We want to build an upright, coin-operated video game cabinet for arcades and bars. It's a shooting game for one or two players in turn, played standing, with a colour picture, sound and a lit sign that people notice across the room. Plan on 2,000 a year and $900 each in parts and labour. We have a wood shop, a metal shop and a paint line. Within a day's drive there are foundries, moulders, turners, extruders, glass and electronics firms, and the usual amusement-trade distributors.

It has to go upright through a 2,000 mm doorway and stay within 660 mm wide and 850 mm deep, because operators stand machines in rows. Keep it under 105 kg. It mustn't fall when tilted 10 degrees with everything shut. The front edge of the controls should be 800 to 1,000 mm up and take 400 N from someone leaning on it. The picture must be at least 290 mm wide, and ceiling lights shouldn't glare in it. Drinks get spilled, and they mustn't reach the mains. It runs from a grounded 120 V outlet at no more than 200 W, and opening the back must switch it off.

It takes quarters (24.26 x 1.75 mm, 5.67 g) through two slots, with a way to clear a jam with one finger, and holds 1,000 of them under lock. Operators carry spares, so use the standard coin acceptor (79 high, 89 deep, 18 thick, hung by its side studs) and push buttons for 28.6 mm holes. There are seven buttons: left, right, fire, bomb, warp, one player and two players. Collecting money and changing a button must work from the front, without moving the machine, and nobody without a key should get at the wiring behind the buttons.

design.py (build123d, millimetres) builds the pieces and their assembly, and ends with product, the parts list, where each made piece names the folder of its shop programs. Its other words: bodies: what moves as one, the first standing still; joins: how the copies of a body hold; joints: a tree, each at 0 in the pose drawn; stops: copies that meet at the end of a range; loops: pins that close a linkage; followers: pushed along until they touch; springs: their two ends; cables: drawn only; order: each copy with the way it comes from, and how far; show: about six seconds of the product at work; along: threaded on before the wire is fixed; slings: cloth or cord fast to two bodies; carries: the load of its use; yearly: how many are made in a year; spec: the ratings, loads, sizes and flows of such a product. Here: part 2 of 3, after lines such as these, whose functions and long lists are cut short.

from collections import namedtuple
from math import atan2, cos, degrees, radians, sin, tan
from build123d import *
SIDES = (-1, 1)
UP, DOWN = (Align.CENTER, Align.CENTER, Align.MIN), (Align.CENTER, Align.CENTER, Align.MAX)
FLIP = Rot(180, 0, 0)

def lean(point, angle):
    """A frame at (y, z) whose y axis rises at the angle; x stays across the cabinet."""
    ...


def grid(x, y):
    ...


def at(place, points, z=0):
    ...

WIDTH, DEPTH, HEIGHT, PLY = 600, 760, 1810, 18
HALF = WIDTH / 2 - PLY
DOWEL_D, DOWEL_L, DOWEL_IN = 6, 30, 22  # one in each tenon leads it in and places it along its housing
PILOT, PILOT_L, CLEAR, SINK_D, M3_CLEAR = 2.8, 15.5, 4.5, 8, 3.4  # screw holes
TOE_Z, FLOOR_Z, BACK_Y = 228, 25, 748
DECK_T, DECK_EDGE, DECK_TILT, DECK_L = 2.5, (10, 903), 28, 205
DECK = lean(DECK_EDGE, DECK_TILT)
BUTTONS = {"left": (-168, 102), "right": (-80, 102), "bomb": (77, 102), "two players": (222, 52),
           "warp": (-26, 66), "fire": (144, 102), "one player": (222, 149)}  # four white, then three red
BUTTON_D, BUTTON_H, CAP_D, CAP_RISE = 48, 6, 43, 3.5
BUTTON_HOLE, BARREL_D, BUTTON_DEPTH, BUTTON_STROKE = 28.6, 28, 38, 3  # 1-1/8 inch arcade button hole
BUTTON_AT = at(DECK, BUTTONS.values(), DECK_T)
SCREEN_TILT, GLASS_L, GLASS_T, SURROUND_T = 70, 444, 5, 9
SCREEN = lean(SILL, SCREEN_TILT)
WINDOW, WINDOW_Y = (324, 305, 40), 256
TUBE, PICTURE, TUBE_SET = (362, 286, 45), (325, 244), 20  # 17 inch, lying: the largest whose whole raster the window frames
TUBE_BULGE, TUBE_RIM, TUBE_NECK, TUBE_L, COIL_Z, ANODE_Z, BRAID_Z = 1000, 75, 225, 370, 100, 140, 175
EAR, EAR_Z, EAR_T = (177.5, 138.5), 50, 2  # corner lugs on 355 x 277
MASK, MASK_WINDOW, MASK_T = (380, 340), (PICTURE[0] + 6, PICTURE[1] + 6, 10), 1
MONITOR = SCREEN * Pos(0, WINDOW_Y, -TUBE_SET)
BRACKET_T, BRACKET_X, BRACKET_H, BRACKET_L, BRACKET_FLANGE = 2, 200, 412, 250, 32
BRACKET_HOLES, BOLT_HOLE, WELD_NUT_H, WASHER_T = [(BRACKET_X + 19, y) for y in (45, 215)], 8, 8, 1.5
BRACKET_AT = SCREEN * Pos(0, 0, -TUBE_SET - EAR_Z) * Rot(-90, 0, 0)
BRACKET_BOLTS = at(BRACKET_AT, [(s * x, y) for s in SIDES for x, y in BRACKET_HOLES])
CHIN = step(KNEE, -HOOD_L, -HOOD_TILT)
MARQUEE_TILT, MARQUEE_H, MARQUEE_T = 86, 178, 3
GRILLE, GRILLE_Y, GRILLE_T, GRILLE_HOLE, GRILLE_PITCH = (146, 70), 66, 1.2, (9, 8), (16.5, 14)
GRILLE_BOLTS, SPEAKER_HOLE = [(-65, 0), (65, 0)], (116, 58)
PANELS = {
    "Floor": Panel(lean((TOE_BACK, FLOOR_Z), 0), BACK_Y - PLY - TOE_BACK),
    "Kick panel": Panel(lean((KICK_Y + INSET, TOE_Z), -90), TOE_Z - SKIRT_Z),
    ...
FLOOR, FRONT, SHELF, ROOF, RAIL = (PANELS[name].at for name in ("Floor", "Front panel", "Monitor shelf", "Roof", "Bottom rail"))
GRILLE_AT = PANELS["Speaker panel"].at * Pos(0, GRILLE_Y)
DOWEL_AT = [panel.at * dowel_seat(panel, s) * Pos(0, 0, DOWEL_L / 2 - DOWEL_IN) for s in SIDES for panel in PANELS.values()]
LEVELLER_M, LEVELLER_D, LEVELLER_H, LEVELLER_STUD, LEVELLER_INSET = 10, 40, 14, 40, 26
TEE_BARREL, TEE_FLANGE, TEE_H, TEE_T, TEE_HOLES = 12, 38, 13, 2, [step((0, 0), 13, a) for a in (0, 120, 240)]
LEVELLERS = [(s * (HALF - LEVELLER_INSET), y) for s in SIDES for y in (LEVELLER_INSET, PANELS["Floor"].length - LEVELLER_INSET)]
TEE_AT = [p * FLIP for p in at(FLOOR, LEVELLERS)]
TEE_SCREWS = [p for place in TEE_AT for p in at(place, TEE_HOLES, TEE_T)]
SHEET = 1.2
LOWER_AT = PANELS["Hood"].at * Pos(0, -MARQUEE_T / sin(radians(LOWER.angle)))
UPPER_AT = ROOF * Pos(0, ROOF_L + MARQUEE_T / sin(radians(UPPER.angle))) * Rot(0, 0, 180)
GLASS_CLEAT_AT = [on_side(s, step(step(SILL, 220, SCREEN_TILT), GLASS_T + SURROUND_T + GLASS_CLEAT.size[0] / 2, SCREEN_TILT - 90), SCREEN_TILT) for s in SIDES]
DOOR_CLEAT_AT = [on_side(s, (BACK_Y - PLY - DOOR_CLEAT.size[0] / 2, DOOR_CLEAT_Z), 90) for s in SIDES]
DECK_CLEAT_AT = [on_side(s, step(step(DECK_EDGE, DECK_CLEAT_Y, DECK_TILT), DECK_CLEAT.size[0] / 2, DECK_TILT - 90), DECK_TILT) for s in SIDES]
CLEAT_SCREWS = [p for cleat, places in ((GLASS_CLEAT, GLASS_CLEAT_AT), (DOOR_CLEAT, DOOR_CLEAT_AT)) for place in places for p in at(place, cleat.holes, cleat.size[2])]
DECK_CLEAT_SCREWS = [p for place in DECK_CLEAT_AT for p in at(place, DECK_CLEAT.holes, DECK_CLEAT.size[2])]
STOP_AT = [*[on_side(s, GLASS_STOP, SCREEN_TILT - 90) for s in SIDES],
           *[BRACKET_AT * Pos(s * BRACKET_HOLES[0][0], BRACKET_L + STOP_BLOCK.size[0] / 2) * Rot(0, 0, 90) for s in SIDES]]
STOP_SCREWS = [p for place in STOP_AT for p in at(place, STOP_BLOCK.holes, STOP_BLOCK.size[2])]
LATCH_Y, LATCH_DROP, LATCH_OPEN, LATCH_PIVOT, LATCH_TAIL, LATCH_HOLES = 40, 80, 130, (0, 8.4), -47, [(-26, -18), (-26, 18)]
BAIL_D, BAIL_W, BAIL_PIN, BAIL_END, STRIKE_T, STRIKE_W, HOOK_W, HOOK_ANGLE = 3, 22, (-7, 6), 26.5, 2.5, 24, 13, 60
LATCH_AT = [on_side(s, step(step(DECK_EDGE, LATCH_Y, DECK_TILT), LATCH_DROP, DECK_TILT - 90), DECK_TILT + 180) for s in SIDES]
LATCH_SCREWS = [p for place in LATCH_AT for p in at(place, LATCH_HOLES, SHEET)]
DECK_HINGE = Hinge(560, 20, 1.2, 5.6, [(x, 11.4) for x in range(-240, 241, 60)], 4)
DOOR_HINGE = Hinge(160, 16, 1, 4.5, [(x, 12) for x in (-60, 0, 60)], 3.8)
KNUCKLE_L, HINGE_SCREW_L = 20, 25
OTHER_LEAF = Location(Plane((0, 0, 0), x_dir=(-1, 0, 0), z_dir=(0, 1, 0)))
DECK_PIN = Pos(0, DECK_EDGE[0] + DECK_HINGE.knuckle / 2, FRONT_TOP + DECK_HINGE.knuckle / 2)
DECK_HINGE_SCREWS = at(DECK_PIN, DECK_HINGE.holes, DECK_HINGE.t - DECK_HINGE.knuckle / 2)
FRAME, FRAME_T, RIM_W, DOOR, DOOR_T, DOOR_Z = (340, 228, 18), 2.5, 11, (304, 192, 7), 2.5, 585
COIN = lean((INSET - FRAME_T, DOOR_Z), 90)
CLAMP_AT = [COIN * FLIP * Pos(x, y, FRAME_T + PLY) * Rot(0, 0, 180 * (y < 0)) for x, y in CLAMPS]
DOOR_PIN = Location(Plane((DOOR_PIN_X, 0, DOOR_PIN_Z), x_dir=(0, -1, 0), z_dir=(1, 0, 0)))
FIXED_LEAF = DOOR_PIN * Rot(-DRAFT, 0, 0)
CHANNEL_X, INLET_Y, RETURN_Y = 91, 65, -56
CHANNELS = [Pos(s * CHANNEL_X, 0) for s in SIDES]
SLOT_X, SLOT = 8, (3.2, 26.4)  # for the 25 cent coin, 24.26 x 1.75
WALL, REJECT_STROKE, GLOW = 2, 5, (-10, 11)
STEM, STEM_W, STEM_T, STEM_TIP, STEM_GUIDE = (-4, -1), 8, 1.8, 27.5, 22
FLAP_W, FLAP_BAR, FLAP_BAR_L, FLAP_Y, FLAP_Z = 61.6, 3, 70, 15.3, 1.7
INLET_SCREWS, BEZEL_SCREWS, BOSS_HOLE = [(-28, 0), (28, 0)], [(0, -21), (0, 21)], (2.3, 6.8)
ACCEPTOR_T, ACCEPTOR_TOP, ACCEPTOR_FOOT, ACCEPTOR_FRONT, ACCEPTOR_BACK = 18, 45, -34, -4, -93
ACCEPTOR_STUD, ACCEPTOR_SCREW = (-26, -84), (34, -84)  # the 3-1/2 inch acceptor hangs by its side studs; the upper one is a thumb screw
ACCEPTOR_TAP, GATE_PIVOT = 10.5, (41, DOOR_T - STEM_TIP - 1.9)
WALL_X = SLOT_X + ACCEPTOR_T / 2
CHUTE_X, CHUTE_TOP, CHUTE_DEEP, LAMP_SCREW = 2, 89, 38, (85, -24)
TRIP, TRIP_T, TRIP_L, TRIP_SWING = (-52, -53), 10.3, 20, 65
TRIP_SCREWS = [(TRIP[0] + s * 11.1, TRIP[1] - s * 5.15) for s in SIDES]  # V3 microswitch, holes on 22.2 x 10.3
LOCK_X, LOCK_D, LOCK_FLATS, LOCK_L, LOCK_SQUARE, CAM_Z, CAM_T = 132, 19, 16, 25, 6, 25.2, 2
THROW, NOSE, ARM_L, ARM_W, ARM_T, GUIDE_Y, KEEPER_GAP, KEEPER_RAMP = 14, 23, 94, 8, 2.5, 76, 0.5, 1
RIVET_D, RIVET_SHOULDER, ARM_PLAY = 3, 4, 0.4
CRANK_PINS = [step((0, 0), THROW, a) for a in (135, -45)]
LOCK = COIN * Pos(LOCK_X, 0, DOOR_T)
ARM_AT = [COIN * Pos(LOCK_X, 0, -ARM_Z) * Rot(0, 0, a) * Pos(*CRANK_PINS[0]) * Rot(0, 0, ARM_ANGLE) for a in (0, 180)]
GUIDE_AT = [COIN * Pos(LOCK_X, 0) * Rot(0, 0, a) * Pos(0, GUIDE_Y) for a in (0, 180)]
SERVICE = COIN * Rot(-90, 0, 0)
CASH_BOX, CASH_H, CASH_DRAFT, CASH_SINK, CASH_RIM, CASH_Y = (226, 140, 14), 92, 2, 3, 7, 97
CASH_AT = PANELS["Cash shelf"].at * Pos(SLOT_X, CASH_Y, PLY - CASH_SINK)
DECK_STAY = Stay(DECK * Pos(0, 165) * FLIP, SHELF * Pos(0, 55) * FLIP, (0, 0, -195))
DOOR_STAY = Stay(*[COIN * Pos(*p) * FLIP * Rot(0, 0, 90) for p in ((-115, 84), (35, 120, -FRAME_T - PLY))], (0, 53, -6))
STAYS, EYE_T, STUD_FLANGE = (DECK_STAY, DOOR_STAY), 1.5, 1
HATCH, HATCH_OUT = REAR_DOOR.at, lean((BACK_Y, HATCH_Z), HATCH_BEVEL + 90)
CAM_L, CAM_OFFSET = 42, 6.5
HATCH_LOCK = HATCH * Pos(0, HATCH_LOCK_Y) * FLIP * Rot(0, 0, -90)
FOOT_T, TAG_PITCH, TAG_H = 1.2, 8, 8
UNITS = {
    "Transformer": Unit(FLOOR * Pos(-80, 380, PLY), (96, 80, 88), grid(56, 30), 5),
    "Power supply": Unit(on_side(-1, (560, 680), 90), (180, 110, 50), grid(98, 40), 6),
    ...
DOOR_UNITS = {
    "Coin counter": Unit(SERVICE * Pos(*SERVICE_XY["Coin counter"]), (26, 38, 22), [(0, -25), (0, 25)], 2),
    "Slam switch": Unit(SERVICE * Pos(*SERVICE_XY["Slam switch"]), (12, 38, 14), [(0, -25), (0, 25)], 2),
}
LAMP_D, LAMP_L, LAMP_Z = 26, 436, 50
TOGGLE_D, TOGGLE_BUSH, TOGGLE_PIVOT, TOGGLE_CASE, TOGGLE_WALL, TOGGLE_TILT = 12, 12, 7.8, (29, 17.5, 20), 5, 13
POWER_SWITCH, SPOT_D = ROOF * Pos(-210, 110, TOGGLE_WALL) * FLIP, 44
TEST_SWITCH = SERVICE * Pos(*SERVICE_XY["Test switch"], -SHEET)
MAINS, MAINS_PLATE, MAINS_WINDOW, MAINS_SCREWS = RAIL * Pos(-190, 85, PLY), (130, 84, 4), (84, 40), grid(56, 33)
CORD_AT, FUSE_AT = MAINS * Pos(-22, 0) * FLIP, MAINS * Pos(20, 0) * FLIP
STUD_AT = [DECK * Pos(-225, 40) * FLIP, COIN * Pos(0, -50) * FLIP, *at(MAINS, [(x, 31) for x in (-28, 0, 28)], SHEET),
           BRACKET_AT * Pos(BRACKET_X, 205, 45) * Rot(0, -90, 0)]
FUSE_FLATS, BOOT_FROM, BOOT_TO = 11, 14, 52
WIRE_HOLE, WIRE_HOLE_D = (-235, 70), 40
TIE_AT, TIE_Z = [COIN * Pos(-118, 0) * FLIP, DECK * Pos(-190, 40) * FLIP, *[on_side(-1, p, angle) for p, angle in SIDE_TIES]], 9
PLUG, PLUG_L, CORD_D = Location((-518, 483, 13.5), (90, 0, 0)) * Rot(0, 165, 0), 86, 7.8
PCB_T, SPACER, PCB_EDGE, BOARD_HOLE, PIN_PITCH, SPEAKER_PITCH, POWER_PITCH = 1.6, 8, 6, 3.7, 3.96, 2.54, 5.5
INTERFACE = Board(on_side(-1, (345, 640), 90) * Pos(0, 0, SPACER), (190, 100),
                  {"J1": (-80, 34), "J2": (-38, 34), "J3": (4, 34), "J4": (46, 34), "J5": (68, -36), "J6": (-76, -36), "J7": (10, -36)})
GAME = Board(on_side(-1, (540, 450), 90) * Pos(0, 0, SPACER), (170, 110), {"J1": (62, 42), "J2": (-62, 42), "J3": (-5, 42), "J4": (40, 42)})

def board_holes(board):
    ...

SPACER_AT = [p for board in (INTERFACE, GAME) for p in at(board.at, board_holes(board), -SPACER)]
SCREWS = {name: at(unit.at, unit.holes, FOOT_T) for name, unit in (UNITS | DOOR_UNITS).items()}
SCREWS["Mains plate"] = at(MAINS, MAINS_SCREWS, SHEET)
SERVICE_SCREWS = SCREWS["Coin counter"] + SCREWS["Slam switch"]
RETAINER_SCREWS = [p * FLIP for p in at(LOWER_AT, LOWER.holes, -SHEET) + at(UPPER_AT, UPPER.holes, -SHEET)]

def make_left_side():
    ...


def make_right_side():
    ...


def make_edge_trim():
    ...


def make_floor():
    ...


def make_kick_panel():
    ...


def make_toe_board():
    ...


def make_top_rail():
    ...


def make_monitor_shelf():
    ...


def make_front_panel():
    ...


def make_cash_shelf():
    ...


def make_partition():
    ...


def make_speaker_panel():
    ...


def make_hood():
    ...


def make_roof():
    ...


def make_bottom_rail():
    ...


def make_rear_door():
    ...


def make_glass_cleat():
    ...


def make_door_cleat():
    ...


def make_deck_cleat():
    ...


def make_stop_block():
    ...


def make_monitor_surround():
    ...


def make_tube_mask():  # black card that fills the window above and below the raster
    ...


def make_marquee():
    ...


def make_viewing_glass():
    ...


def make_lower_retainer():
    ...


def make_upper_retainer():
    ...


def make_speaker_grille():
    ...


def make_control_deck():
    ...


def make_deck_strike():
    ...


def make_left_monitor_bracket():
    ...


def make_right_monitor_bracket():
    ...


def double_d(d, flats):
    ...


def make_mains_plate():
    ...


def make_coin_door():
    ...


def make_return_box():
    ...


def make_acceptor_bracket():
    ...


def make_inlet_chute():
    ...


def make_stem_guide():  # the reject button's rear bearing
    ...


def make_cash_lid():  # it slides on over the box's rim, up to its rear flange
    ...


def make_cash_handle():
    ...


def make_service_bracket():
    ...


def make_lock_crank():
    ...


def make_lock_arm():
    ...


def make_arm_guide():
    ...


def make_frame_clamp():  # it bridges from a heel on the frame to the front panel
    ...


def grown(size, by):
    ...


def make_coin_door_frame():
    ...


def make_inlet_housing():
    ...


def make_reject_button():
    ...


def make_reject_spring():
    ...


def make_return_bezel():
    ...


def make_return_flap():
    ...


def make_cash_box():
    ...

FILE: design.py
def circuit_board(board):
    with BuildPart() as bare:
        Box(*board.size, PCB_T, align=UP)
        with Locations(board_holes(board)):
            Hole(BOARD_HOLE / 2)
    return bare.part


def make_interface_board():
    return circuit_board(INTERFACE)


def make_game_board():  # processor, video and sound on one board, and without the game's program
    return circuit_board(GAME)


def ring(outside, bore, height):
    with BuildPart() as part:
        Cylinder(outside / 2, height, align=UP)
        Hole(bore / 2)
    return part.part

def nut(d, flats, height):
    with BuildPart() as part:
        with BuildSketch():
            RegularPolygon(flats / 2, 6, major_radius=False)
            Circle(d / 2, mode=Mode.SUBTRACT)
        extrude(amount=height)
    return part.part


def screw(profile, top, d):
    with BuildPart() as part:
        with BuildSketch(Plane.XZ):
            Polygon(*profile, align=None)
        revolve(axis=Axis.Z)
        with Locations(Pos(0, 0, top), Pos(0, 0, top) * Rot(0, 0, 90)):
            Box(d, d / 5, d / 3, align=DOWN, mode=Mode.SUBTRACT)
    return part.part


def pan_screw(d, length, point=0.15):
    r, top = 0.95 * d, 0.8 * d
    return screw([(0, -length), (d / 2 - point * d / 2, -length), (d / 2, point * d - length), (d / 2, 0), (r, 0), (r, top / 2), (0.6 * d, top), (0, top)], top, d)


def tapping_screw(d, length):
    return pan_screw(d, length, 0.8)


def wood_screw(d, length):
    return screw([(0, -length), (d / 2, 1.2 * d - length), (d / 2, -d / 2), (d, 0), (0, 0)], 0, d)


def hex_bolt(d, flats, head, length):
    with BuildPart() as bolt:
        add(nut(d, flats, head))
        Cylinder(d / 2, head, align=UP)
        Cylinder(d / 2, length, align=DOWN)
    return bolt.part


def make_thumb_screw():  # without its knurl
    with BuildPart() as part:
        Cylinder(2, 10, align=DOWN)
        Cylinder(4, 6, align=UP)
        with Locations((0, 0, 6)):
            Cylinder(8, 3.5, align=UP)
    return part.part


def make_dowel():
    with BuildPart() as dowel:
        Cylinder(DOWEL_D / 2, DOWEL_L)
        chamfer(dowel.edges().filter_by(GeomType.CIRCLE), 1)
        with PolarLocations(DOWEL_D / 2, 12, 15):  # glue flutes
            Cylinder(0.4, DOWEL_L, mode=Mode.SUBTRACT)
    return dowel.part


def make_tee_nut():
    with BuildPart() as part:
        Cylinder(TEE_FLANGE / 2, TEE_T, align=UP)
        Cylinder(TEE_BARREL / 2, TEE_H - TEE_T, align=DOWN)
        Hole(LEVELLER_M / 2)
        with Locations((0, 0, TEE_T)), Locations(TEE_HOLES):
            CounterSinkHole(CLEAR / 2, SINK_D / 2, counter_sink_angle=90)
    return part.part


def make_foot_stud():
    with BuildPart() as stud:
        with Locations((0, 0, 3 - LEVELLER_H)):
            Cylinder(LEVELLER_M / 2, LEVELLER_STUD + LEVELLER_H - 3, align=UP)
        chamfer(stud.edges().sort_by(Axis.Z)[-1], 0.9)
    return stud.part


def make_levelling_foot():
    with BuildPart() as foot:
        with Locations((0, 0, -LEVELLER_H)):
            Cylinder(LEVELLER_D / 2, 5, align=UP)
            fillet(foot.edges().sort_by(Axis.Z)[-1], 2)
            chamfer(foot.edges().sort_by(Axis.Z)[0], 0.6)
            with Locations((0, 0, 5)):
                Cone(14.4, 9.9, 2, align=UP)
        with BuildSketch():
            RegularPolygon(8.5, 6, major_radius=False)
        extrude(amount=-7)
        Hole(LEVELLER_M / 2, LEVELLER_H - 3)
    return foot.part


def make_latch_base():  # its ears are drawn as one block
    with BuildPart() as base:
        with BuildSketch(Plane.XZ):
            Polygon((5, 0), (5, LATCH_PIVOT[1]), (-5, LATCH_PIVOT[1]), (-5, SHEET), (-38, SHEET), (-38, 13.8), (-39.2, 13.8), (-39.2, 0), align=None)
            with Locations(LATCH_PIVOT):
                Circle(5)
        extrude(amount=7, both=True)
        with Locations(Plane.XZ), Locations(LATCH_PIVOT):
            Cylinder(1.5, 17)
        with BuildSketch():
            SlotCenterPoint((LATCH_HOLES[0][0], 0), LATCH_HOLES[0], 12)
            with Locations(LATCH_HOLES):
                Circle(CLEAR / 2, mode=Mode.SUBTRACT)
        extrude(amount=SHEET)
    return base.part


def make_latch_lever():
    with BuildPart() as lever:
        with BuildSketch(Plane.XZ):
            Polygon((5, 4), (5, 15), (LATCH_TAIL, 15), (LATCH_TAIL, 12), (-10, 3), (3, 3), align=None)
            for centre, d in ((LATCH_PIVOT, 3), (BAIL_PIN, BAIL_D)):
                with Locations(centre):
                    Circle(d / 2 + 0.05, mode=Mode.SUBTRACT)
        extrude(amount=8.5, both=True)
        with BuildSketch(Plane.XZ):
            Polygon((5, 0), (5, 15), (-4, 15), (-4, 13.8), (LATCH_TAIL, 13.8), (LATCH_TAIL, 0), align=None)
        extrude(amount=8.5 - SHEET, both=True, mode=Mode.SUBTRACT)
    return lever.part


def make_latch_bail():
    (x, z), y, end = BAIL_PIN, BAIL_W / 2, 7.3
    with BuildPart() as bail:
        with BuildLine(Plane.XY.offset(z)):
            FilletPolyline((x, -end), (x, -y), (BAIL_END, -y), (BAIL_END, y), (x, y), (x, end), radius=2)
        with BuildSketch(Plane((x, -end, z), z_dir=(0, -1, 0))):
            Circle(BAIL_D / 2)
        sweep()
    return bail.part


def make_weld_stud():
    with BuildPart() as stud:
        Cylinder(2.75, STUD_FLANGE, align=UP)
        Cylinder(2, 10, align=UP)
    return stud.part


def make_earth_nut():
    with BuildPart() as part:
        add(ring(8.5, 4.3, 1))  # its toothed washer
        with Locations((0, 0, 1)):
            add(nut(4, 7, 3.2))
    return part.part


def make_arm_rivet():
    with BuildPart() as rivet:
        Cylinder(2.4, 1, align=UP)  # the end that is set on the crank
        Cylinder(RIVET_D / 2, ARM_T, align=DOWN)
        with Locations((0, 0, -ARM_T)):
            Cylinder(RIVET_SHOULDER / 2, ARM_T + ARM_PLAY, align=DOWN)
        with Locations((0, 0, -2 * ARM_T - ARM_PLAY)):
            Cylinder(3.5, 1.2, align=DOWN)
    return rivet.part


def lanyard(stay):
    eyes = [stay.stud * Pos(0, 0, STUD_FLANGE), stay.screw]
    start, first, last, end = ((eyes[n] * Pos(0, y, EYE_T / 2)).position for n, y in ((0, 4), (0, 30), (1, 30), (1, 4)))
    with BuildPart() as part:
        with BuildLine():
            FilletPolyline(start, first, (first + last) / 2 + stay.slack, last, end, radius=6)
        with BuildSketch(Plane(start, z_dir=first - start)):
            Circle(0.6)
        sweep()
        with Locations(eyes):
            add(ring(10, 4.3, EYE_T))
    return part.part


def hinge_leaf(hinge, fixed):
    length, leaf, t, k, holes, hole = hinge
    with BuildPart() as part:
        with Locations((0, 0, -k / 2)):
            Box(length, leaf, t, align=(Align.CENTER, Align.MIN, Align.MIN))
        Cylinder(k / 2, length, rotation=(0, 90, 0))
        with Locations((KNUCKLE_L / 2, 0)), GridLocations(2 * KNUCKLE_L, 0, length // (2 * KNUCKLE_L), 1):
            Box(KNUCKLE_L + 0.2, k + 0.4, k, mode=Mode.SUBTRACT)
        with Locations(holes):
            Hole(hole / 2)
        if fixed:
            Cylinder(k / 2 - t, length, rotation=(0, 90, 0))
        else:
            Cylinder(k / 2 - t + 0.03, length, rotation=(0, 90, 0), mode=Mode.SUBTRACT)
    return part.part


def tags(points, z):
    """4.8 mm push-on tags under a switch's case."""
    with BuildPart() as part:
        with Locations((0, 0, z)), Locations(points):
            Box(0.8, 4.8, TAG_H, align=DOWN)
    return part.part


BUTTON_TAGS, TOGGLE_TAGS, FUSE_TAGS, SOCKET_TAGS = [(-6, 0), (6, 0)], [(0, 0), (-9.5, 0), (9.5, 0)], [(-3, 0), (3, 0)], [(-3, 0), (3, 0)]
TRIP_TAGS_AT = Location((WALL_X - TRIP_T / 2, TRIP[0] - 13.9, TRIP[1]), (-90, 0, 90))
FUSE_DEPTH, SOCKET_BACK, SPEAKER_DEEP, SPEAKER_TAGS = 34, -42, 40, [(-42, -6), (-42, 6)]


def make_button_body():
    with BuildPart() as body:
        Cylinder(BUTTON_D / 2, BUTTON_H, align=UP)
        fillet(body.edges().sort_by(Axis.Z)[-1], 1.5)
        Cylinder(BARREL_D / 2, BUTTON_DEPTH, align=DOWN)
        add(tags(BUTTON_TAGS, -BUTTON_DEPTH))
        with Locations((0, 0, BUTTON_H)):
            CounterBoreHole(8.1, CAP_D / 2 + 0.2, BUTTON_H - 1.5, BUTTON_H + 20)
    return body.part

def make_button_cap():
    with BuildPart() as cap:
        with Locations((0, 0, 1.5 + BUTTON_STROKE)):
            Cylinder(CAP_D / 2, BUTTON_H + CAP_RISE - 1.5 - BUTTON_STROKE, align=UP)
            fillet(cap.edges().sort_by(Axis.Z)[-1], 1.2)
            Cylinder(8, 20, align=DOWN)
    return cap.part


def make_lock_barrel():
    with BuildPart() as barrel:
        extrude(double_d(LOCK_D, LOCK_FLATS), amount=-LOCK_L)
        Cylinder(11.5, 2.5, align=UP)
        chamfer(barrel.edges().group_by(Axis.Z)[-1], 1)
        Hole(6.55)
    return barrel.part


def make_lock_plug():  # without wafers and key
    with BuildPart() as plug:
        with Locations((0, 0, 2.5)):
            Cylinder(6.5, CAM_Z + 2.5, align=DOWN)
            Box(7.5, 2, 12, align=DOWN, mode=Mode.SUBTRACT)
        with Locations((0, 0, -CAM_Z)):
            Box(LOCK_SQUARE, LOCK_SQUARE, CAM_T - 0.2, align=DOWN)
            Hole(2, 8)
    return plug.part


def make_rear_lock_cam():
    with BuildPart() as cam:
        with BuildSketch(Plane.XZ):
            Polygon((-8, 0), (-8, -CAM_T), (19, -CAM_T), (26, CAM_OFFSET - CAM_T), (CAM_L, CAM_OFFSET - CAM_T), (CAM_L, CAM_OFFSET), (25, CAM_OFFSET), (18, 0), align=None)
        extrude(amount=8, both=True)
        Box(LOCK_SQUARE + 0.1, LOCK_SQUARE + 0.1, 2 * CAM_T, mode=Mode.SUBTRACT)
    return cam.part


def make_coin_acceptor():
    top, foot = ACCEPTOR_TOP, ACCEPTOR_FOOT
    middle = Plane.YZ.offset(SLOT_X)
    with BuildPart() as body:
        with Locations((SLOT_X, foot, ACCEPTOR_FRONT)):
            Box(ACCEPTOR_T, top - foot, ACCEPTOR_FRONT - ACCEPTOR_BACK, align=(Align.CENTER, Align.MIN, Align.MAX))
        with BuildSketch(middle):  # from the mouth down to the reject exit in front, and to the accept exit behind
            Polygon((top, -7), (foot, -7), (foot, -CHUTE_DEEP), (-2, -CHUTE_DEEP), (-15, -62), (foot, -62), (foot, -90), (4, -90), (32, -CHUTE_DEEP), (top, -CHUTE_DEEP), align=None)
        extrude(amount=2, both=True, mode=Mode.SUBTRACT)
        with BuildSketch(Plane.XY.offset(-7)):  # funnel
            Polygon((SLOT_X, top - 16), (WALL_X - 0.5, top), (CHUTE_X, top), align=None)
        extrude(amount=7 - CHUTE_DEEP, mode=Mode.SUBTRACT)
        with Locations(Plane.YZ.offset(WALL_X)):
            with Locations(ACCEPTOR_SCREW):
                Hole(2, ACCEPTOR_TAP)
            with Locations(ACCEPTOR_STUD):
                Cylinder(2, 3, align=UP)
                with Locations((0, 0, SHEET + 0.3)):
                    Cylinder(4, 1.5, align=UP)
        with Locations(Plane.YZ.offset(WALL_X - ACCEPTOR_T)), Locations(GATE_PIVOT):
            Cylinder(2, 8, align=DOWN)
            with Locations((0, 0, -7.9)):
                Cylinder(3, 1, align=DOWN)
    return body.part


def make_acceptor_lever():
    with BuildPart() as lever:
        with BuildSketch(Plane.YZ.offset(WALL_X - ACCEPTOR_T - 0.2)):
            with Locations(GATE_PIVOT):
                Circle(4)
                Rectangle(INLET_Y + STEM[1] + 4 - GATE_PIVOT[0], 3, align=(Align.MIN, Align.CENTER))
                Circle(2.05, mode=Mode.SUBTRACT)
        extrude(amount=-7.5)
    return lever.part


def make_coin_switch():
    with BuildPart() as body:
        with Locations(Plane.YZ.offset(WALL_X)):
            with Locations(TRIP):
                Box(27.8, 15.9, TRIP_T, align=DOWN)
                Hole(1.55)
                with Locations((0, 0, -TRIP_T / 2)):
                    Cylinder(2.6, 1.3, mode=Mode.SUBTRACT)
            with Locations(TRIP_SCREWS):
                Hole(1.6)
        with Locations(TRIP_TAGS_AT):
            add(tags(SOCKET_TAGS, 0))
    return body.part


def make_trip_wire():
    arm = WALL_X - TRIP_T - 2.2
    with BuildPart() as wire:
        with Locations(Plane.YZ.offset(arm - 0.7)), Locations(TRIP):
            Cylinder(1.5, TRIP_T + 2, align=UP)
        with Locations(Plane.YZ.offset(WALL_X - TRIP_T / 2)), Locations(TRIP):
            Cylinder(2.4, 1)
        with BuildLine(Plane.XZ.offset(-TRIP[0])):  # its end is bent across the coin's path
            FilletPolyline((arm, TRIP[1]), (arm, TRIP[1] - TRIP_L), (WALL_X - 2, TRIP[1] - TRIP_L), radius=1)
        with BuildSketch(Plane((arm, *TRIP))):
            Circle(0.4)
        sweep()
    return wire.part


def make_coin_lamp():
    x, y = GLOW[0], INLET_Y + GLOW[1]
    with BuildPart() as lamp:
        with Locations((x, y, -4)):
            Cylinder(5.2, -4 - SOCKET_BACK, align=DOWN)
            fillet(lamp.edges().sort_by(Axis.Z)[-1], 4)
        with Locations((x, y)):
            add(tags(SOCKET_TAGS, SOCKET_BACK))
        with Locations((CHUTE_X, y - 2, LAMP_SCREW[1])):
            Box(1, CHUTE_TOP - y + 1, 9, align=(Align.MAX, Align.MIN, Align.CENTER))
            Box(CHUTE_X - x - 3, 4, 9, align=(Align.MAX, Align.MIN, Align.CENTER))
        with Locations(Plane.YZ.offset(CHUTE_X)), Locations(LAMP_SCREW):
            Hole(1.6, 2)
    return lamp.part


def tag_xy(unit, n):
    return unit.size[0] / 2 - 4, (n - (unit.tags - 1) / 2) * TAG_PITCH


def cased(unit):
    """A unit's case on its foot; its tags, which are insulated, are one solid with it"""
    with BuildPart() as part:
        Box(*unit.size, align=UP)
        chamfer(part.edges().filter_by(Axis.Z), 1.5)
        Box(*(2 * max(abs(hole[i]) for hole in unit.holes) + 11 for i in (0, 1)), FOOT_T, align=UP)
        with Locations(unit.holes):
            Hole(CLEAR / 2 if unit in UNITS.values() else 1.6)
        add(tags([tag_xy(unit, n) for n in range(unit.tags)], unit.size[2] + TAG_H))
    return part.part


def make_interlock():
    unit = UNITS["Interlock"]
    with BuildPart() as switch:
        add(cased(unit))
        with Locations(Location((0, 0, unit.size[2] / 2), (0, 90, 0))):  # its plunger, held in by the rear door, is one solid with it
            Cylinder(4, BACK_Y - PLY - unit.at.position.Y, align=UP)
    return switch.part


def make_lamp_fitting():
    unit = UNITS["Lamp fitting"]
    with BuildPart() as fitting:
        add(cased(unit))
        with Locations([(s * (LAMP_L / 2 + 5), 0) for s in SIDES]):
            Box(10, LAMP_D + 2, LAMP_Z + LAMP_D / 2, align=UP)
        with Locations((0, 0, LAMP_Z)):
            add(make_fluorescent_tube(), mode=Mode.SUBTRACT)
    return fitting.part


def make_fluorescent_tube():
    with BuildPart() as tube:
        Cylinder(LAMP_D / 2, LAMP_L, rotation=(0, 90, 0))
        with GridLocations(0, 12.7, 1, 2):  # G13 pins
            Cylinder(1.2, LAMP_L + 14, rotation=(0, 90, 0))
    return tube.part


def bell(depth):
    """The section of the tube's bell at that depth behind its face."""
    return [a + (b - a) * (depth - TUBE_RIM) / (TUBE_NECK - TUBE_RIM) for a, b in zip(TUBE, (70, 70, 30))]


ANODE = Location((0, bell(ANODE_Z)[1] / 2, -ANODE_Z), (-126, 0, 0))


def make_picture_tube():
    with BuildPart() as tube:
        with BuildSketch():
            RectangleRounded(*TUBE)
        extrude(amount=-TUBE_RIM)
        with Locations(Location((0, 0, -TUBE_BULGE), (90, 0, 0))):
            Sphere(TUBE_BULGE, rotation=(0, 0, 90), mode=Mode.INTERSECT)
        for z in (TUBE_RIM, TUBE_NECK):
            with BuildSketch(Plane.XY.offset(-z)):
                RectangleRounded(*bell(z))
        loft()
        for z, proud, width in ((COIL_Z, 5, 10), (BRAID_Z, 1, 5)):  # degaussing coil and earthing braid
            with BuildSketch(Plane.XY.offset(-z)):
                RectangleRounded(*grown(bell(z), proud))
            extrude(amount=-width)
        with Locations(ANODE):
            Cylinder(16, 12)
        with Locations((0, 0, 20 - TUBE_NECK)):
            Cone(28, 60, 75, align=DOWN)  # yoke
            Cylinder(14.5, TUBE_L + 20 - TUBE_NECK, align=DOWN)
        with Locations((0, 0, -TUBE_L)):
            Box(80, 80, 10, align=UP)  # neck board
        with BuildSketch(Plane.XY.offset(-EAR_Z)):
            with Locations(grid(EAR[0] - 10, EAR[1] - 10)):
                RectangleRounded(40, 40, 10)
            with Locations(grid(*EAR)):
                Circle(3.5, mode=Mode.SUBTRACT)
        extrude(amount=EAR_T)
    return tube.part


def make_loudspeaker():
    with BuildPart() as speaker:
        with BuildSketch():
            SlotOverall(GRILLE[0], GRILLE[1] + 4)
            with Locations(GRILLE_BOLTS):
                Circle(CLEAR / 2, mode=Mode.SUBTRACT)
        extrude(amount=FOOT_T)
        with BuildSketch():
            SlotOverall(*SPEAKER_HOLE)
        extrude(amount=20, taper=20)
        Cylinder(24, SPEAKER_DEEP, align=UP)
        with BuildSketch():  # cone
            SlotOverall(SPEAKER_HOLE[0] - 4, SPEAKER_HOLE[1] - 4)
        extrude(amount=15, taper=45, mode=Mode.SUBTRACT)
        add(tags(SPEAKER_TAGS, 20 + TAG_H))
    return speaker.part


def make_toggle_switch():
    with BuildPart() as body:
        Box(*TOGGLE_CASE, align=DOWN)
        Cylinder(TOGGLE_D / 2, TOGGLE_BUSH, align=UP)
        with Locations((0, 0, TOGGLE_BUSH)):
            Hole(4.35, 9)
        add(tags(TOGGLE_TAGS, -TOGGLE_CASE[2]))
    return body.part


def toggle_lever(tilt):
    with BuildPart() as lever:
        with Locations(Location((0, 0, TOGGLE_PIVOT), (0, -tilt, 0))):
            Sphere(4.3)
            Cone(2, 3, 21, align=UP)
    return lever.part


def make_fuse_holder():  # one solid with its cap and fuse
    with BuildPart() as holder:
        Cylinder(7.5, 10, align=UP)
        extrude(double_d(TOGGLE_D, FUSE_FLATS), amount=-FUSE_DEPTH)
        add(tags(FUSE_TAGS, -FUSE_DEPTH))
    return holder.part


def make_fuse_boot():
    with BuildPart() as boot:
        with Locations((0, 0, -BOOT_FROM)):
            Cylinder(TOGGLE_D / 2 + 1.5, BOOT_TO - BOOT_FROM, align=DOWN)
            CounterBoreHole(2.2, TOGGLE_D / 2 - 0.1, BOOT_TO - BOOT_FROM - 1.5)
    return boot.part


def make_cord_bush():
    with BuildPart() as bush:
        extrude(double_d(13.8, 12.4), amount=-SHEET)
        with Locations((0, 0, -SHEET)):
            Cone(6.1, 7.5, 10.8 - SHEET, align=DOWN)
        Box(17, 12.4, 22, mode=Mode.INTERSECT)
        extrude(double_d(17, 15), amount=7.2)
        Hole(4)
    return bush.part


def make_cable_tie():
    with BuildPart() as tie:
        Box(20, 20, 3, align=UP)
        with Locations(Location((0, 0, TIE_Z), (90, 0, 0))):
            Cylinder(TIE_Z - 2, 4.5)
            Hole(TIE_Z - 3.2)
    return tie.part


def make_mains_plug():
    with BuildPart() as plug:
        with BuildSketch():
            RectangleRounded(26, 27, 8)
        extrude(amount=26, taper=12)
        Cone(7, 5, 46, align=UP)
        Cylinder(CORD_D / 2, PLUG_L, align=UP)
        with Locations((-6.35, 5.2), (6.35, 5.2)):  # NEMA 5-15P
            Box(1.5, 6.35, 17.5, align=DOWN)
        with Locations((0, -6.7)):
            Cylinder(2.4, 20.6, align=DOWN)
    return plug.part


def per_channel(x=0, y=0, z=0):
    return [COIN * channel * Pos(x, y, z) for channel in CHANNELS]


def across(x, points, way):
    """Screws and nuts that lie across a coin's plane, seated at x and facing left (-1) or right (1)."""
    return [place * Rot(0, -90 * way, 0) for channel in per_channel(x) for place in (channel * Pos(0, *p) for p in points)]


if __name__ == "__main__":
    assembly = Compound(children=[
        Pos(-HALF - PLY / 2, 0, 0) * make_left_side(),  # Left side-1
        Pos(HALF + PLY / 2, 0, 0) * make_right_side(),  # Right side-1
        *[Pos(s * (HALF + PLY / 2), 0, 0) for s in SIDES] * make_edge_trim(),  # Edge trim
        FLOOR * make_floor(),  # Floor-1
        PANELS["Kick panel"].at * make_kick_panel(),  # Kick panel-1
        PANELS["Toe board"].at * make_toe_board(),  # Toe board-1
        FRONT * make_front_panel(),  # Front panel-1
        PANELS["Cash shelf"].at * make_cash_shelf(),  # Cash shelf-1
        PANELS["Partition"].at * make_partition(),  # Partition-1
        SHELF * make_monitor_shelf(),  # Monitor shelf-1
        PANELS["Speaker panel"].at * make_speaker_panel(),  # Speaker panel-1
        PANELS["Hood"].at * make_hood(),  # Hood-1
        ROOF * make_roof(),  # Roof-1
        PANELS["Top rail"].at * make_top_rail(),  # Top rail-1
        RAIL * make_bottom_rail(),  # Bottom rail-1
        *DOWEL_AT * make_dowel(),  # Dowel
        *TEE_AT * make_tee_nut(),  # Tee nut
        *TEE_SCREWS * wood_screw(4, 16),  # Tee screw
        *at(FLOOR, LEVELLERS, -TEE_T - 5) * nut(LEVELLER_M, 16, 5),  # Foot nut
        *at(FLOOR, LEVELLERS, LEVELLER_H - FLOOR_Z) * make_foot_stud(),  # Foot stud
        *at(FLOOR, LEVELLERS, LEVELLER_H - FLOOR_Z) * make_levelling_foot(),  # Levelling foot
        *GLASS_CLEAT_AT * make_glass_cleat(),  # Glass cleat
        *DOOR_CLEAT_AT * make_door_cleat(),  # Door cleat
        *DECK_CLEAT_AT * make_deck_cleat(),  # Deck cleat
        *CLEAT_SCREWS * wood_screw(4, 35),  # Cleat screw
        *DECK_CLEAT_SCREWS * wood_screw(4, 50),  # Deck cleat screw
        *STOP_AT * make_stop_block(),  # Stop block
        *STOP_SCREWS * wood_screw(4, 35),  # Stop screw
        # marquee and speaker
        lean(CHIN, MARQUEE_TILT) * Pos(0, 2.9) * make_marquee(),  # Marquee-1
        LOWER_AT * make_lower_retainer(),  # Lower retainer-1
        UPPER_AT * make_upper_retainer(),  # Upper retainer-1
        *RETAINER_SCREWS * tapping_screw(4.2, 16),  # Retainer screw
        UNITS["Lamp fitting"].at * make_lamp_fitting(),  # Lamp fitting-1
        UNITS["Lamp fitting"].at * Pos(0, 0, LAMP_Z) * make_fluorescent_tube(),  # Fluorescent tube-1
        *SCREWS["Lamp fitting"] * tapping_screw(4.2, 16),  # Fitting screw
        GRILLE_AT * FLIP * make_speaker_grille(),  # Speaker grille-1
        GRILLE_AT * Pos(0, 0, PLY) * make_loudspeaker(),  # Loudspeaker-1
        *at(GRILLE_AT * FLIP, GRILLE_BOLTS, GRILLE_T) * pan_screw(4, 30),  # Grille bolt
        *at(GRILLE_AT, GRILLE_BOLTS, PLY + FOOT_T) * nut(4, 7, 5),  # Grille nut
        # monitor
        SCREEN * Pos(0, 0, -GLASS_T) * make_viewing_glass(),  # Viewing glass-1
        SCREEN * Pos(0, 0, -GLASS_T - SURROUND_T) * make_monitor_surround(),  # Monitor surround-1
        SCREEN * Pos(0, WINDOW_Y, -GLASS_T - SURROUND_T - MASK_T) * make_tube_mask(),  # Tube mask-1
        MONITOR * make_picture_tube(),
        BRACKET_AT * make_left_monitor_bracket(),  # Left monitor bracket-1
        BRACKET_AT * make_right_monitor_bracket(),  # Right monitor bracket-1
        *at(MONITOR, grid(*EAR), EAR_T - EAR_Z) * hex_bolt(6, 10, 4, 12),  # Ear bolt
        *at(MONITOR * FLIP, grid(*EAR), EAR_Z + BRACKET_T) * nut(6, 10, 7),  # Ear nut
        *[p * Pos(0, 0, BRACKET_T) for p in BRACKET_BOLTS] * ring(11, 6, WELD_NUT_H),  # Weld nut
        *[p * FLIP * Pos(0, 0, PLY) for p in BRACKET_BOLTS] * ring(20, 6.4, WASHER_T),  # Bracket washer
        *[p * FLIP * Pos(0, 0, PLY + WASHER_T) for p in BRACKET_BOLTS] * hex_bolt(6, 10, 4, 30),  # Bracket bolt
        UNITS["Monitor chassis"].at * cased(UNITS["Monitor chassis"]),  # Monitor chassis-1
        *SCREWS["Monitor chassis"] * tapping_screw(4.2, 16),  # Chassis screw
        # control deck
        DECK * make_control_deck(),  # Control deck-1
        DECK_PIN * hinge_leaf(DECK_HINGE, True),  # Deck hinge-1
        DECK_PIN * OTHER_LEAF * hinge_leaf(DECK_HINGE, False),  # Deck hinge leaf-1
        *DECK_HINGE_SCREWS * tapping_screw(3.5, HINGE_SCREW_L),  # Deck hinge screw
        *LATCH_AT * make_deck_strike(),  # Deck strike
        *LATCH_AT * make_latch_base(),  # Latch base
        *LATCH_AT * make_latch_lever(),  # Latch lever
        *LATCH_AT * make_latch_bail(),  # Latch bail
        *LATCH_SCREWS * tapping_screw(4.2, 16),  # Latch screw
        *BUTTON_AT[:4] * make_button_body(),  # White button
        *BUTTON_AT[:4] * make_button_cap(),  # White cap

        *BUTTON_AT[4:] * make_button_body(),  # Red button
        *BUTTON_AT[4:] * make_button_cap(),  # Red cap
        *[p * FLIP for p in at(DECK, BUTTONS.values())] * nut(BARREL_D, 34, 4),  # Button nut
        # coin door
        COIN * make_coin_door_frame(),  # Coin door frame-1
        *CLAMP_AT * make_frame_clamp(),  # Frame clamp
        *[p * Pos(0, 0, ARM_T) for p in CLAMP_AT] * tapping_screw(4.2, 13),  # Frame screw
        COIN * make_coin_door(),  # Coin door-1
        COIN * FIXED_LEAF * hinge_leaf(DOOR_HINGE, True),  # Door hinge-1
        COIN * DOOR_PIN * OTHER_LEAF * mirror(hinge_leaf(DOOR_HINGE, False), Plane.XY),  # Door hinge leaf-1
        *at(COIN * FIXED_LEAF, DOOR_HINGE.holes, DOOR_HINGE.t - DOOR_HINGE.knuckle / 2) * pan_screw(3, 6),  # Door hinge screw
        *per_channel(0, INLET_Y, DOOR_T) * make_inlet_housing(),  # Inlet housing
        *per_channel(0, INLET_Y, DOOR_T) * make_reject_button(),  # Reject button
        *per_channel(STEM[0], INLET_Y + STEM[1], DOOR_T) * make_reject_spring(),  # Reject spring
        *per_channel(STEM[0], INLET_Y + STEM[1]) * make_stem_guide(),  # Stem guide
        *per_channel(0, RETURN_Y, DOOR_T) * make_return_bezel(),  # Return bezel
        *per_channel(0, RETURN_Y + FLAP_Y, DOOR_T + FLAP_Z) * make_return_flap(),  # Return flap
        *[p * FLIP for y, holes in ((INLET_Y, INLET_SCREWS), (RETURN_Y, BEZEL_SCREWS)) for c in per_channel(0, y) for p in at(c, holes)] * tapping_screw(2.9, 8),  # Bezel screw
        *per_channel(0, RETURN_Y) * make_return_box(),  # Return box
        *per_channel() * make_acceptor_bracket(),  # Acceptor bracket
        *per_channel() * make_inlet_chute(),  # Inlet chute
        *per_channel() * make_coin_acceptor(),  # Coin acceptor
        *per_channel() * make_acceptor_lever(),  # Acceptor lever
        *across(WALL_X + SHEET, [ACCEPTOR_SCREW], -1) * make_thumb_screw(),  # Acceptor screw
        *per_channel() * make_coin_switch(),  # Coin switch
        *per_channel() * make_trip_wire(),  # Trip wire
        *across(WALL_X - TRIP_T, TRIP_SCREWS, 1) * pan_screw(3, 16),  # Coin switch screw
        *across(WALL_X + SHEET, TRIP_SCREWS, -1) * nut(3, 5.5, 4),  # Coin switch nut
        *per_channel() * make_coin_lamp(),  # Coin lamp
        *across(CHUTE_X - 1, [LAMP_SCREW], 1) * pan_screw(3, 8),  # Socket screw
        *across(CHUTE_X + SHEET, [LAMP_SCREW], -1) * nut(3, 5.5, 4),  # Socket nut
        SERVICE * make_service_bracket(),  # Service bracket-1
        DOOR_UNITS["Coin counter"].at * cased(DOOR_UNITS["Coin counter"]),  # Coin counter-1
        DOOR_UNITS["Slam switch"].at * cased(DOOR_UNITS["Slam switch"]),  # Slam switch-1
        *SERVICE_SCREWS * pan_screw(3, 8),  # Service screw
        *[p * Pos(0, 0, -FOOT_T - SHEET) * FLIP for p in SERVICE_SCREWS] * nut(3, 5.5, 4),  # Service nut
        TEST_SWITCH * make_toggle_switch(),  # Test switch-1
        TEST_SWITCH * toggle_lever(0),  # Test lever-1
        *[LOCK, HATCH_LOCK] * make_lock_barrel(),  # Lock barrel
        *[LOCK, HATCH_LOCK] * make_lock_plug(),  # Lock plug
        *[LOCK * Pos(0, 0, -DOOR_T) * FLIP, HATCH_LOCK * Pos(0, 0, -PLY) * FLIP] * nut(LOCK_D, 22, 3),  # Lock nut
        *[p * Pos(0, 0, -CAM_Z - t) * FLIP for p, t in ((LOCK, ARM_T), (HATCH_LOCK, CAM_T))] * pan_screw(4, 8),  # Cam screw
        LOCK * Pos(0, 0, -CAM_Z) * make_lock_crank(),  # Lock crank-1
        *ARM_AT * make_lock_arm(),  # Lock arm
        *at(LOCK, CRANK_PINS, -CAM_Z) * make_arm_rivet(),  # Arm rivet
        *GUIDE_AT * make_arm_guide(),  # Arm guide
        CASH_AT * make_cash_box(),  # Cash box-1
        CASH_AT * Pos(0, 0, CASH_H) * make_cash_lid(),  # Cash lid-1
        CASH_AT * Pos(0, 0, CASH_H + SHEET) * make_cash_handle(),  # Cash handle-1
        # stays
        lanyard(DECK_STAY),  # Deck stay-1
        lanyard(DOOR_STAY),  # Door stay-1
        *[stay.stud for stay in STAYS] * make_weld_stud(),  # Stay stud
        *[stay.stud * Pos(0, 0, STUD_FLANGE + EYE_T) for stay in STAYS] * nut(4, 7, 5),  # Stay nut
        *[stay.screw * Pos(0, 0, EYE_T) for stay in STAYS] * tapping_screw(4.2, 16),  # Stay screw
        # rear door
        HATCH * make_rear_door(),  # Rear door-1
        HATCH_LOCK * Pos(0, 0, -CAM_Z) * make_rear_lock_cam(),  # Rear lock cam-1
        # power and logic
        MAINS * make_mains_plate(),  # Mains plate-1
        *SCREWS["Mains plate"] * tapping_screw(4.2, 16),  # Plate screw
        CORD_AT * make_cord_bush(),  # Cord bush-1
        PLUG * make_mains_plug(),  # Mains plug-1
        FUSE_AT * make_fuse_holder(),  # Fuse holder-1
        FUSE_AT * make_fuse_boot(),  # Fuse boot-1
        POWER_SWITCH * make_toggle_switch(),  # Power switch-1
        POWER_SWITCH * toggle_lever(TOGGLE_TILT),  # Power lever-1
        *[TEST_SWITCH * Pos(0, 0, SHEET), POWER_SWITCH * Pos(0, 0, TOGGLE_WALL), FUSE_AT * Pos(0, 0, -SHEET) * FLIP] * nut(TOGGLE_D, 14, 2),  # Panel nut
        *STUD_AT * make_weld_stud(),  # Earth stud
        *[p * Pos(0, 0, STUD_FLANGE) for p in STUD_AT] * make_earth_nut(),  # Earth nut
        UNITS["Line filter"].at * cased(UNITS["Line filter"]),  # Line filter-1
        *SCREWS["Line filter"] * tapping_screw(4.2, 16),  # Filter screw
        UNITS["Interlock"].at * make_interlock(),  # Interlock-1
        UNITS["Power supply"].at * cased(UNITS["Power supply"]),  # Power supply-1
        *(SCREWS["Interlock"] + SCREWS["Power supply"]) * tapping_screw(4.2, 16),  # Side screw
        UNITS["Transformer"].at * cased(UNITS["Transformer"]),  # Transformer-1
        *SCREWS["Transformer"] * tapping_screw(4.2, 16),  # Floor screw
        *TIE_AT * make_cable_tie(),  # Cable tie
        INTERFACE.at * make_interface_board(),  # Interface board-1
        GAME.at * make_game_board(),  # Game board-1
        *SPACER_AT * ring(8, 4.3, SPACER),  # Board spacer
        *[p * Pos(0, 0, SPACER + PCB_T) for p in SPACER_AT] * tapping_screw(3.5, 22),  # Board screw
    ])


# ---------------------------------------------------------------- wiring
def point(place):
    return list(place.position)


def way(place, sign=1):
    return list(place.z_axis.direction * sign)


def wire(colour, *stations, d=2):
    """From terminal to terminal, each a frame whose z points out of it, through points, and through ties along their y."""
    spots = [Vector(p.position if isinstance(p, Location) else p) for _, p in stations]
    ahead = [(b - a).project_to_line(p.y_axis.direction) if isinstance(p, Location) else b - a for a, (_, p), b in zip(spots, stations[1:], spots[2:])]
    ways = [way(stations[0][1]), *[list(v.normalized()) for v in ahead], way(stations[-1][1], -1)]
    return {"d": d, "finish": f"{colour} plastic", "through": [[body, list(p), w] for (body, _), p, w in zip(stations, spots, ways)]}


def tag(name, n):
    unit = (UNITS | DOOR_UNITS)[name]
    return "cabinet" if name in UNITS else "coin door", unit.at * Pos(*tag_xy(unit, n), unit.size[2] + TAG_H)


def under(body, place, xy, z):
    return body, place * Pos(*xy, z - TAG_H) * FLIP


def pin(board, header, n, pitch=PIN_PITCH):
    x, y = board.headers[header]
    return "cabinet", board.at * Pos(x + (n - 1) * pitch, y, PCB_T)


def via(*points):
    return [("cabinet", p) for p in points]


def power_switch(n):
    return under("cabinet", POWER_SWITCH, TOGGLE_TAGS[n], -TOGGLE_CASE[2])


def test_switch(n):
    return under("coin door", TEST_SWITCH, TOGGLE_TAGS[n], -TOGGLE_CASE[2])


def button(name, n):
    return under("deck", DECK * Pos(*BUTTONS[name], DECK_T), BUTTON_TAGS[n], -BUTTON_DEPTH)


def coin_switch(channel, n):
    """Its wires leave on the far side of the bracket, clear of the falling coin."""
    clear = [("coin door", point(per_channel(WALL_X + 12, TRIP[0] - 28, z)[channel])) for z in (TRIP[1], -115)]
    return [under("coin door", per_channel()[channel] * TRIP_TAGS_AT, SOCKET_TAGS[n], 0), *clear]


def coin_lamp(channel, n):
    place = per_channel(GLOW[0], INLET_Y + GLOW[1])[channel]
    return [under("coin door", place, SOCKET_TAGS[n], SOCKET_BACK), ("coin door", point(place * Pos(0, 0, -115)))]


# Mains and signal wires climb the left side in ties of their own
LOW, MIDDLE, HIGH, LOFT, SIGNAL_LOW, SIGNAL_HIGH = (p * Pos(0, 0, TIE_Z) for p in TIE_AT[3:])
THROUGH = via(*[point(PANELS["Partition"].at * Pos(*WIRE_HOLE, z)) for z in (-30, PLY + 25)])
DOOR_TIE, DECK_TIE, SIDE_TIE = ([(body, point(p * Pos(0, y, TIE_Z))) for y in (-8, 8)] for body, p in zip(("coin door", "deck", "cabinet"), TIE_AT))
FROM_DECK = [("deck", (-150, 120, 870)), *DECK_TIE, *via((-190, 60, 790), (-205, 85, 655)), *SIDE_TIE, *THROUGH]  # it hangs in a loop, which the open deck takes up
FROM_DOOR = [("coin door", (0, 135, 600)), ("coin door", (-118, 120, 615)), *DOOR_TIE, *via((-150, 70, 545), (-240, 105, 640)), *SIDE_TIE, *THROUGH]
FROM_GAME = via((-190, 560, 580), (-200, 580, 770), SIGNAL_LOW)
FEEDS = {"Power supply": via(LOW), "Monitor chassis": via(LOW, MIDDLE, (190, 640, 880)), "Lamp fitting": via(LOW, MIDDLE, HIGH, LOFT, (-255, 205, 1650))}
CORD_END = ("cabinet", CORD_AT * Pos(0, 0, -10) * FLIP)
DECK_EARTH, DOOR_EARTH, CORD_EARTH, UNIT_EARTH, PANEL_EARTH, TUBE_EARTH = ((body, p * Pos(0, 0, 6)) for body, p in zip(("deck", "coin door", *["cabinet"] * 4), STUD_AT))
FUSE = [under("cabinet", FUSE_AT, xy, -FUSE_DEPTH) for xy in FUSE_TAGS]
BOOT_END = via(point(FUSE_AT * Pos(0, 0, -BOOT_TO)))
SPEAKER = [("cabinet", GRILLE_AT * Pos(*xy, PLY + 20 + TAG_H)) for xy in SPEAKER_TAGS]
TUBE_LEADS = [  # braid, degaussing coil, anode, yoke and neck board: a point on the way, and the terminal
    *[((150, -120, -290), Pos(bell(z)[0] / 2 - 1, y, -z - width) * FLIP) for z, width, y in ((BRAID_Z, 5, -10), (COIL_Z, 10, -20), (COIL_Z, 10, -30))],
    ((130, 90, -260), ANODE * Pos(0, 0, 6)), ((120, -70, -290), Location((43, 0, -TUBE_NECK - 20), (0, 90, 0))),
    *[((110, -80, -TUBE_L - 30), Pos(x, -30, -TUBE_L) * FLIP) for x in (20, 30)]]
BUTTON_PINS = {"left": ("J4", 6), "right": ("J4", 8), "bomb": ("J4", 5), "warp": ("J4", 2), "fire": ("J4", 7), "one player": ("J2", 3), "two players": ("J2", 9)}
DOOR_SWITCHES = [(coin_switch(0, 0), 1), (coin_switch(0, 1), 3), (coin_switch(1, 0), 1), (coin_switch(1, 1), 8), ([tag("Slam switch", 0)], 1),
                 ([tag("Slam switch", 1)], 4), ([test_switch(0)], 1), ([test_switch(1)], 5), ([test_switch(2)], 6)]
DOOR_LOADS = [([tag("Coin counter", 0)], 1), ([tag("Coin counter", 1)], 2), *[(coin_lamp(c, n), 3 + n) for c in (0, 1) for n in (0, 1)]]
CABLES = [  # crimped rings, receptacles and plugs are left off, and wires that share a pin are really chained from tag to tag
    wire("black", ("cabinet", PLUG * Pos(0, 0, PLUG_L)), *via((-530, 670, 20), (-420, 810, 52), (-260, 830, 72)), ("cabinet", CORD_AT * Pos(0, 0, 7)), d=CORD_D),  # drawn short
    # live: fuse, interlock, filter, power switch, transformer
    wire("black", CORD_END, *BOOT_END, FUSE[0]),
    wire("black", FUSE[1], *BOOT_END, *via(LOW, MIDDLE, (-240, 680, 1250)), tag("Interlock", 0)),
    wire("black", tag("Interlock", 1), *via((-240, 680, 1250), MIDDLE, LOW), tag("Line filter", 0)),
    wire("black", tag("Line filter", 3), *via(LOW, MIDDLE, HIGH), power_switch(0)),
    wire("black", power_switch(1), *via(HIGH, MIDDLE, LOW), tag("Transformer", 0)),
    wire("white", CORD_END, *via((-150, 650, 100)), tag("Line filter", 1)),
    wire("white", tag("Line filter", 4), *via((-30, 520, 170)), tag("Transformer", 1)),
    # the secondary feeds supply, monitor and lamp
    *[wire(colour, tag("Transformer", 3 + n), *route, tag(unit, n)) for n, colour in enumerate(("black", "white")) for unit, route in FEEDS.items()],
    # earths: the cord has a stud to itself, and the mains plate joins it to the other two
    wire("green", CORD_END, CORD_EARTH),
    *[wire("green", UNIT_EARTH, *route, tag(unit, 2)) for unit, route in (FEEDS | {"Transformer": via((-120, 520, 170))}).items()],
    wire("green", tag("Monitor chassis", 2), *via((155, 460, 965)), TUBE_EARTH),
    wire("green", PANEL_EARTH, *via((-110, 670, 130)), tag("Line filter", 2)),
    wire("green", PANEL_EARTH, *via(LOW, MIDDLE, HIGH, LOFT), ("cabinet", GRILLE_AT * Pos(*GRILLE_BOLTS[0], PLY + 8))),
    *[wire("green", stud, *route, *via((-180, 450, 350)), PANEL_EARTH) for stud, route in ((DECK_EARTH, FROM_DECK), (DOOR_EARTH, FROM_DOOR))],
    # low voltage
    wire("red", tag("Power supply", 3), *via((-190, 500, 620)), pin(INTERFACE, "J5", 1)),
    wire("black", tag("Power supply", 4), *via((-190, 500, 620)), pin(INTERFACE, "J5", 2)),
    wire("yellow", tag("Power supply", 5), *via((-200, 640, 570)), pin(GAME, "J1", 1)),
    wire("black", tag("Power supply", 4), *via((-200, 640, 570)), pin(GAME, "J1", 2, POWER_PITCH)),
    wire("grey", pin(INTERFACE, "J7", 1), *via((-225, 420, 550)), pin(GAME, "J2", 1), d=6),  # a 20-way ribbon, drawn round
    *[wire("blue", pin(GAME, "J3", n), *FROM_GAME, *via((120, 590, 930)), tag("Monitor chassis", 2 + n), d=1.5) for n in range(1, 7)],
    *[wire("red", tag("Monitor chassis", n), *via(point(MONITOR * Pos(*p)), MONITOR * end), d=4) for n, (p, end) in enumerate(TUBE_LEADS, 9)],  # the monitor's own leads, each drawn as one
    *[wire("grey", pin(GAME, "J4", 1 + n, SPEAKER_PITCH), *FROM_GAME, *via(SIGNAL_HIGH, (-150, 420, 1500)), SPEAKER[n], d=1.5) for n in (0, 1)],
    *[wire(colour, button(name, k), *FROM_DECK, pin(INTERFACE, header, n if k else 1), d=1.5)
      for name, (header, n) in BUTTON_PINS.items() for k, colour in enumerate(("white", "orange"))],
    *[wire("orange", *end, *FROM_DOOR, pin(INTERFACE, "J1", n), d=1.5) for end, n in DOOR_SWITCHES],
    *[wire("red", *end, *FROM_DOOR, pin(INTERFACE, "J6", n), d=1.5) for end, n in DOOR_LOADS],
]


# ---------------------------------------------------------------- product
def copies(name, last=1, first=1):
    return [f"{name}-{n}" for n in range(first, last + 1)]


def ones(*names):
    return [f"{name}-1" for name in names]


def pairs(*names):
    return [copy for name in names for copy in copies(name, 2)]


def bought(name, material, finish, grams, *threads):
    """Threads are (male, diameter, pitch, from, to)."""
    return {"bought": name, "material": material, "finish": finish, "grams": grams,
            "threads": [dict(zip(("male", "d", "pitch", "from", "to"), t)) for t in threads]}


def thread(male, d, pitch, z0, z1):
    return male, d, pitch, [0, 0, z0], [0, 0, z1]


def put(names, *moves, **more):
    return {"put": names, "path": [list(m) for m in moves], **more}


def along(place, distance):
    return way(place, distance)


def drive(name, places, distance=30, first=1):
    """Screws and nuts, each along its own axis."""
    return [put([f"{name}-{first + n}"], along(p, distance)) for n, p in enumerate(places)]


def group(name, steps, *moves):
    return [{"group": name, "steps": steps}, put([f"@{name}"], *moves)]


def hinge(name, on, place, axis, span, **more):
    return {"name": name, "type": "hinge", "on": on, "moves": name, "at": point(place), "axis": axis, "range": span, **more}


def slide(name, on, place, span, **more):
    return {"name": name, "type": "slide", "on": on, "moves": name, "at": point(place), "axis": way(place, -1), "range": span, **more}


STEEL, PLATE, ZINC_STEEL = "steel DC01", "structural steel S355", "zinc steel"
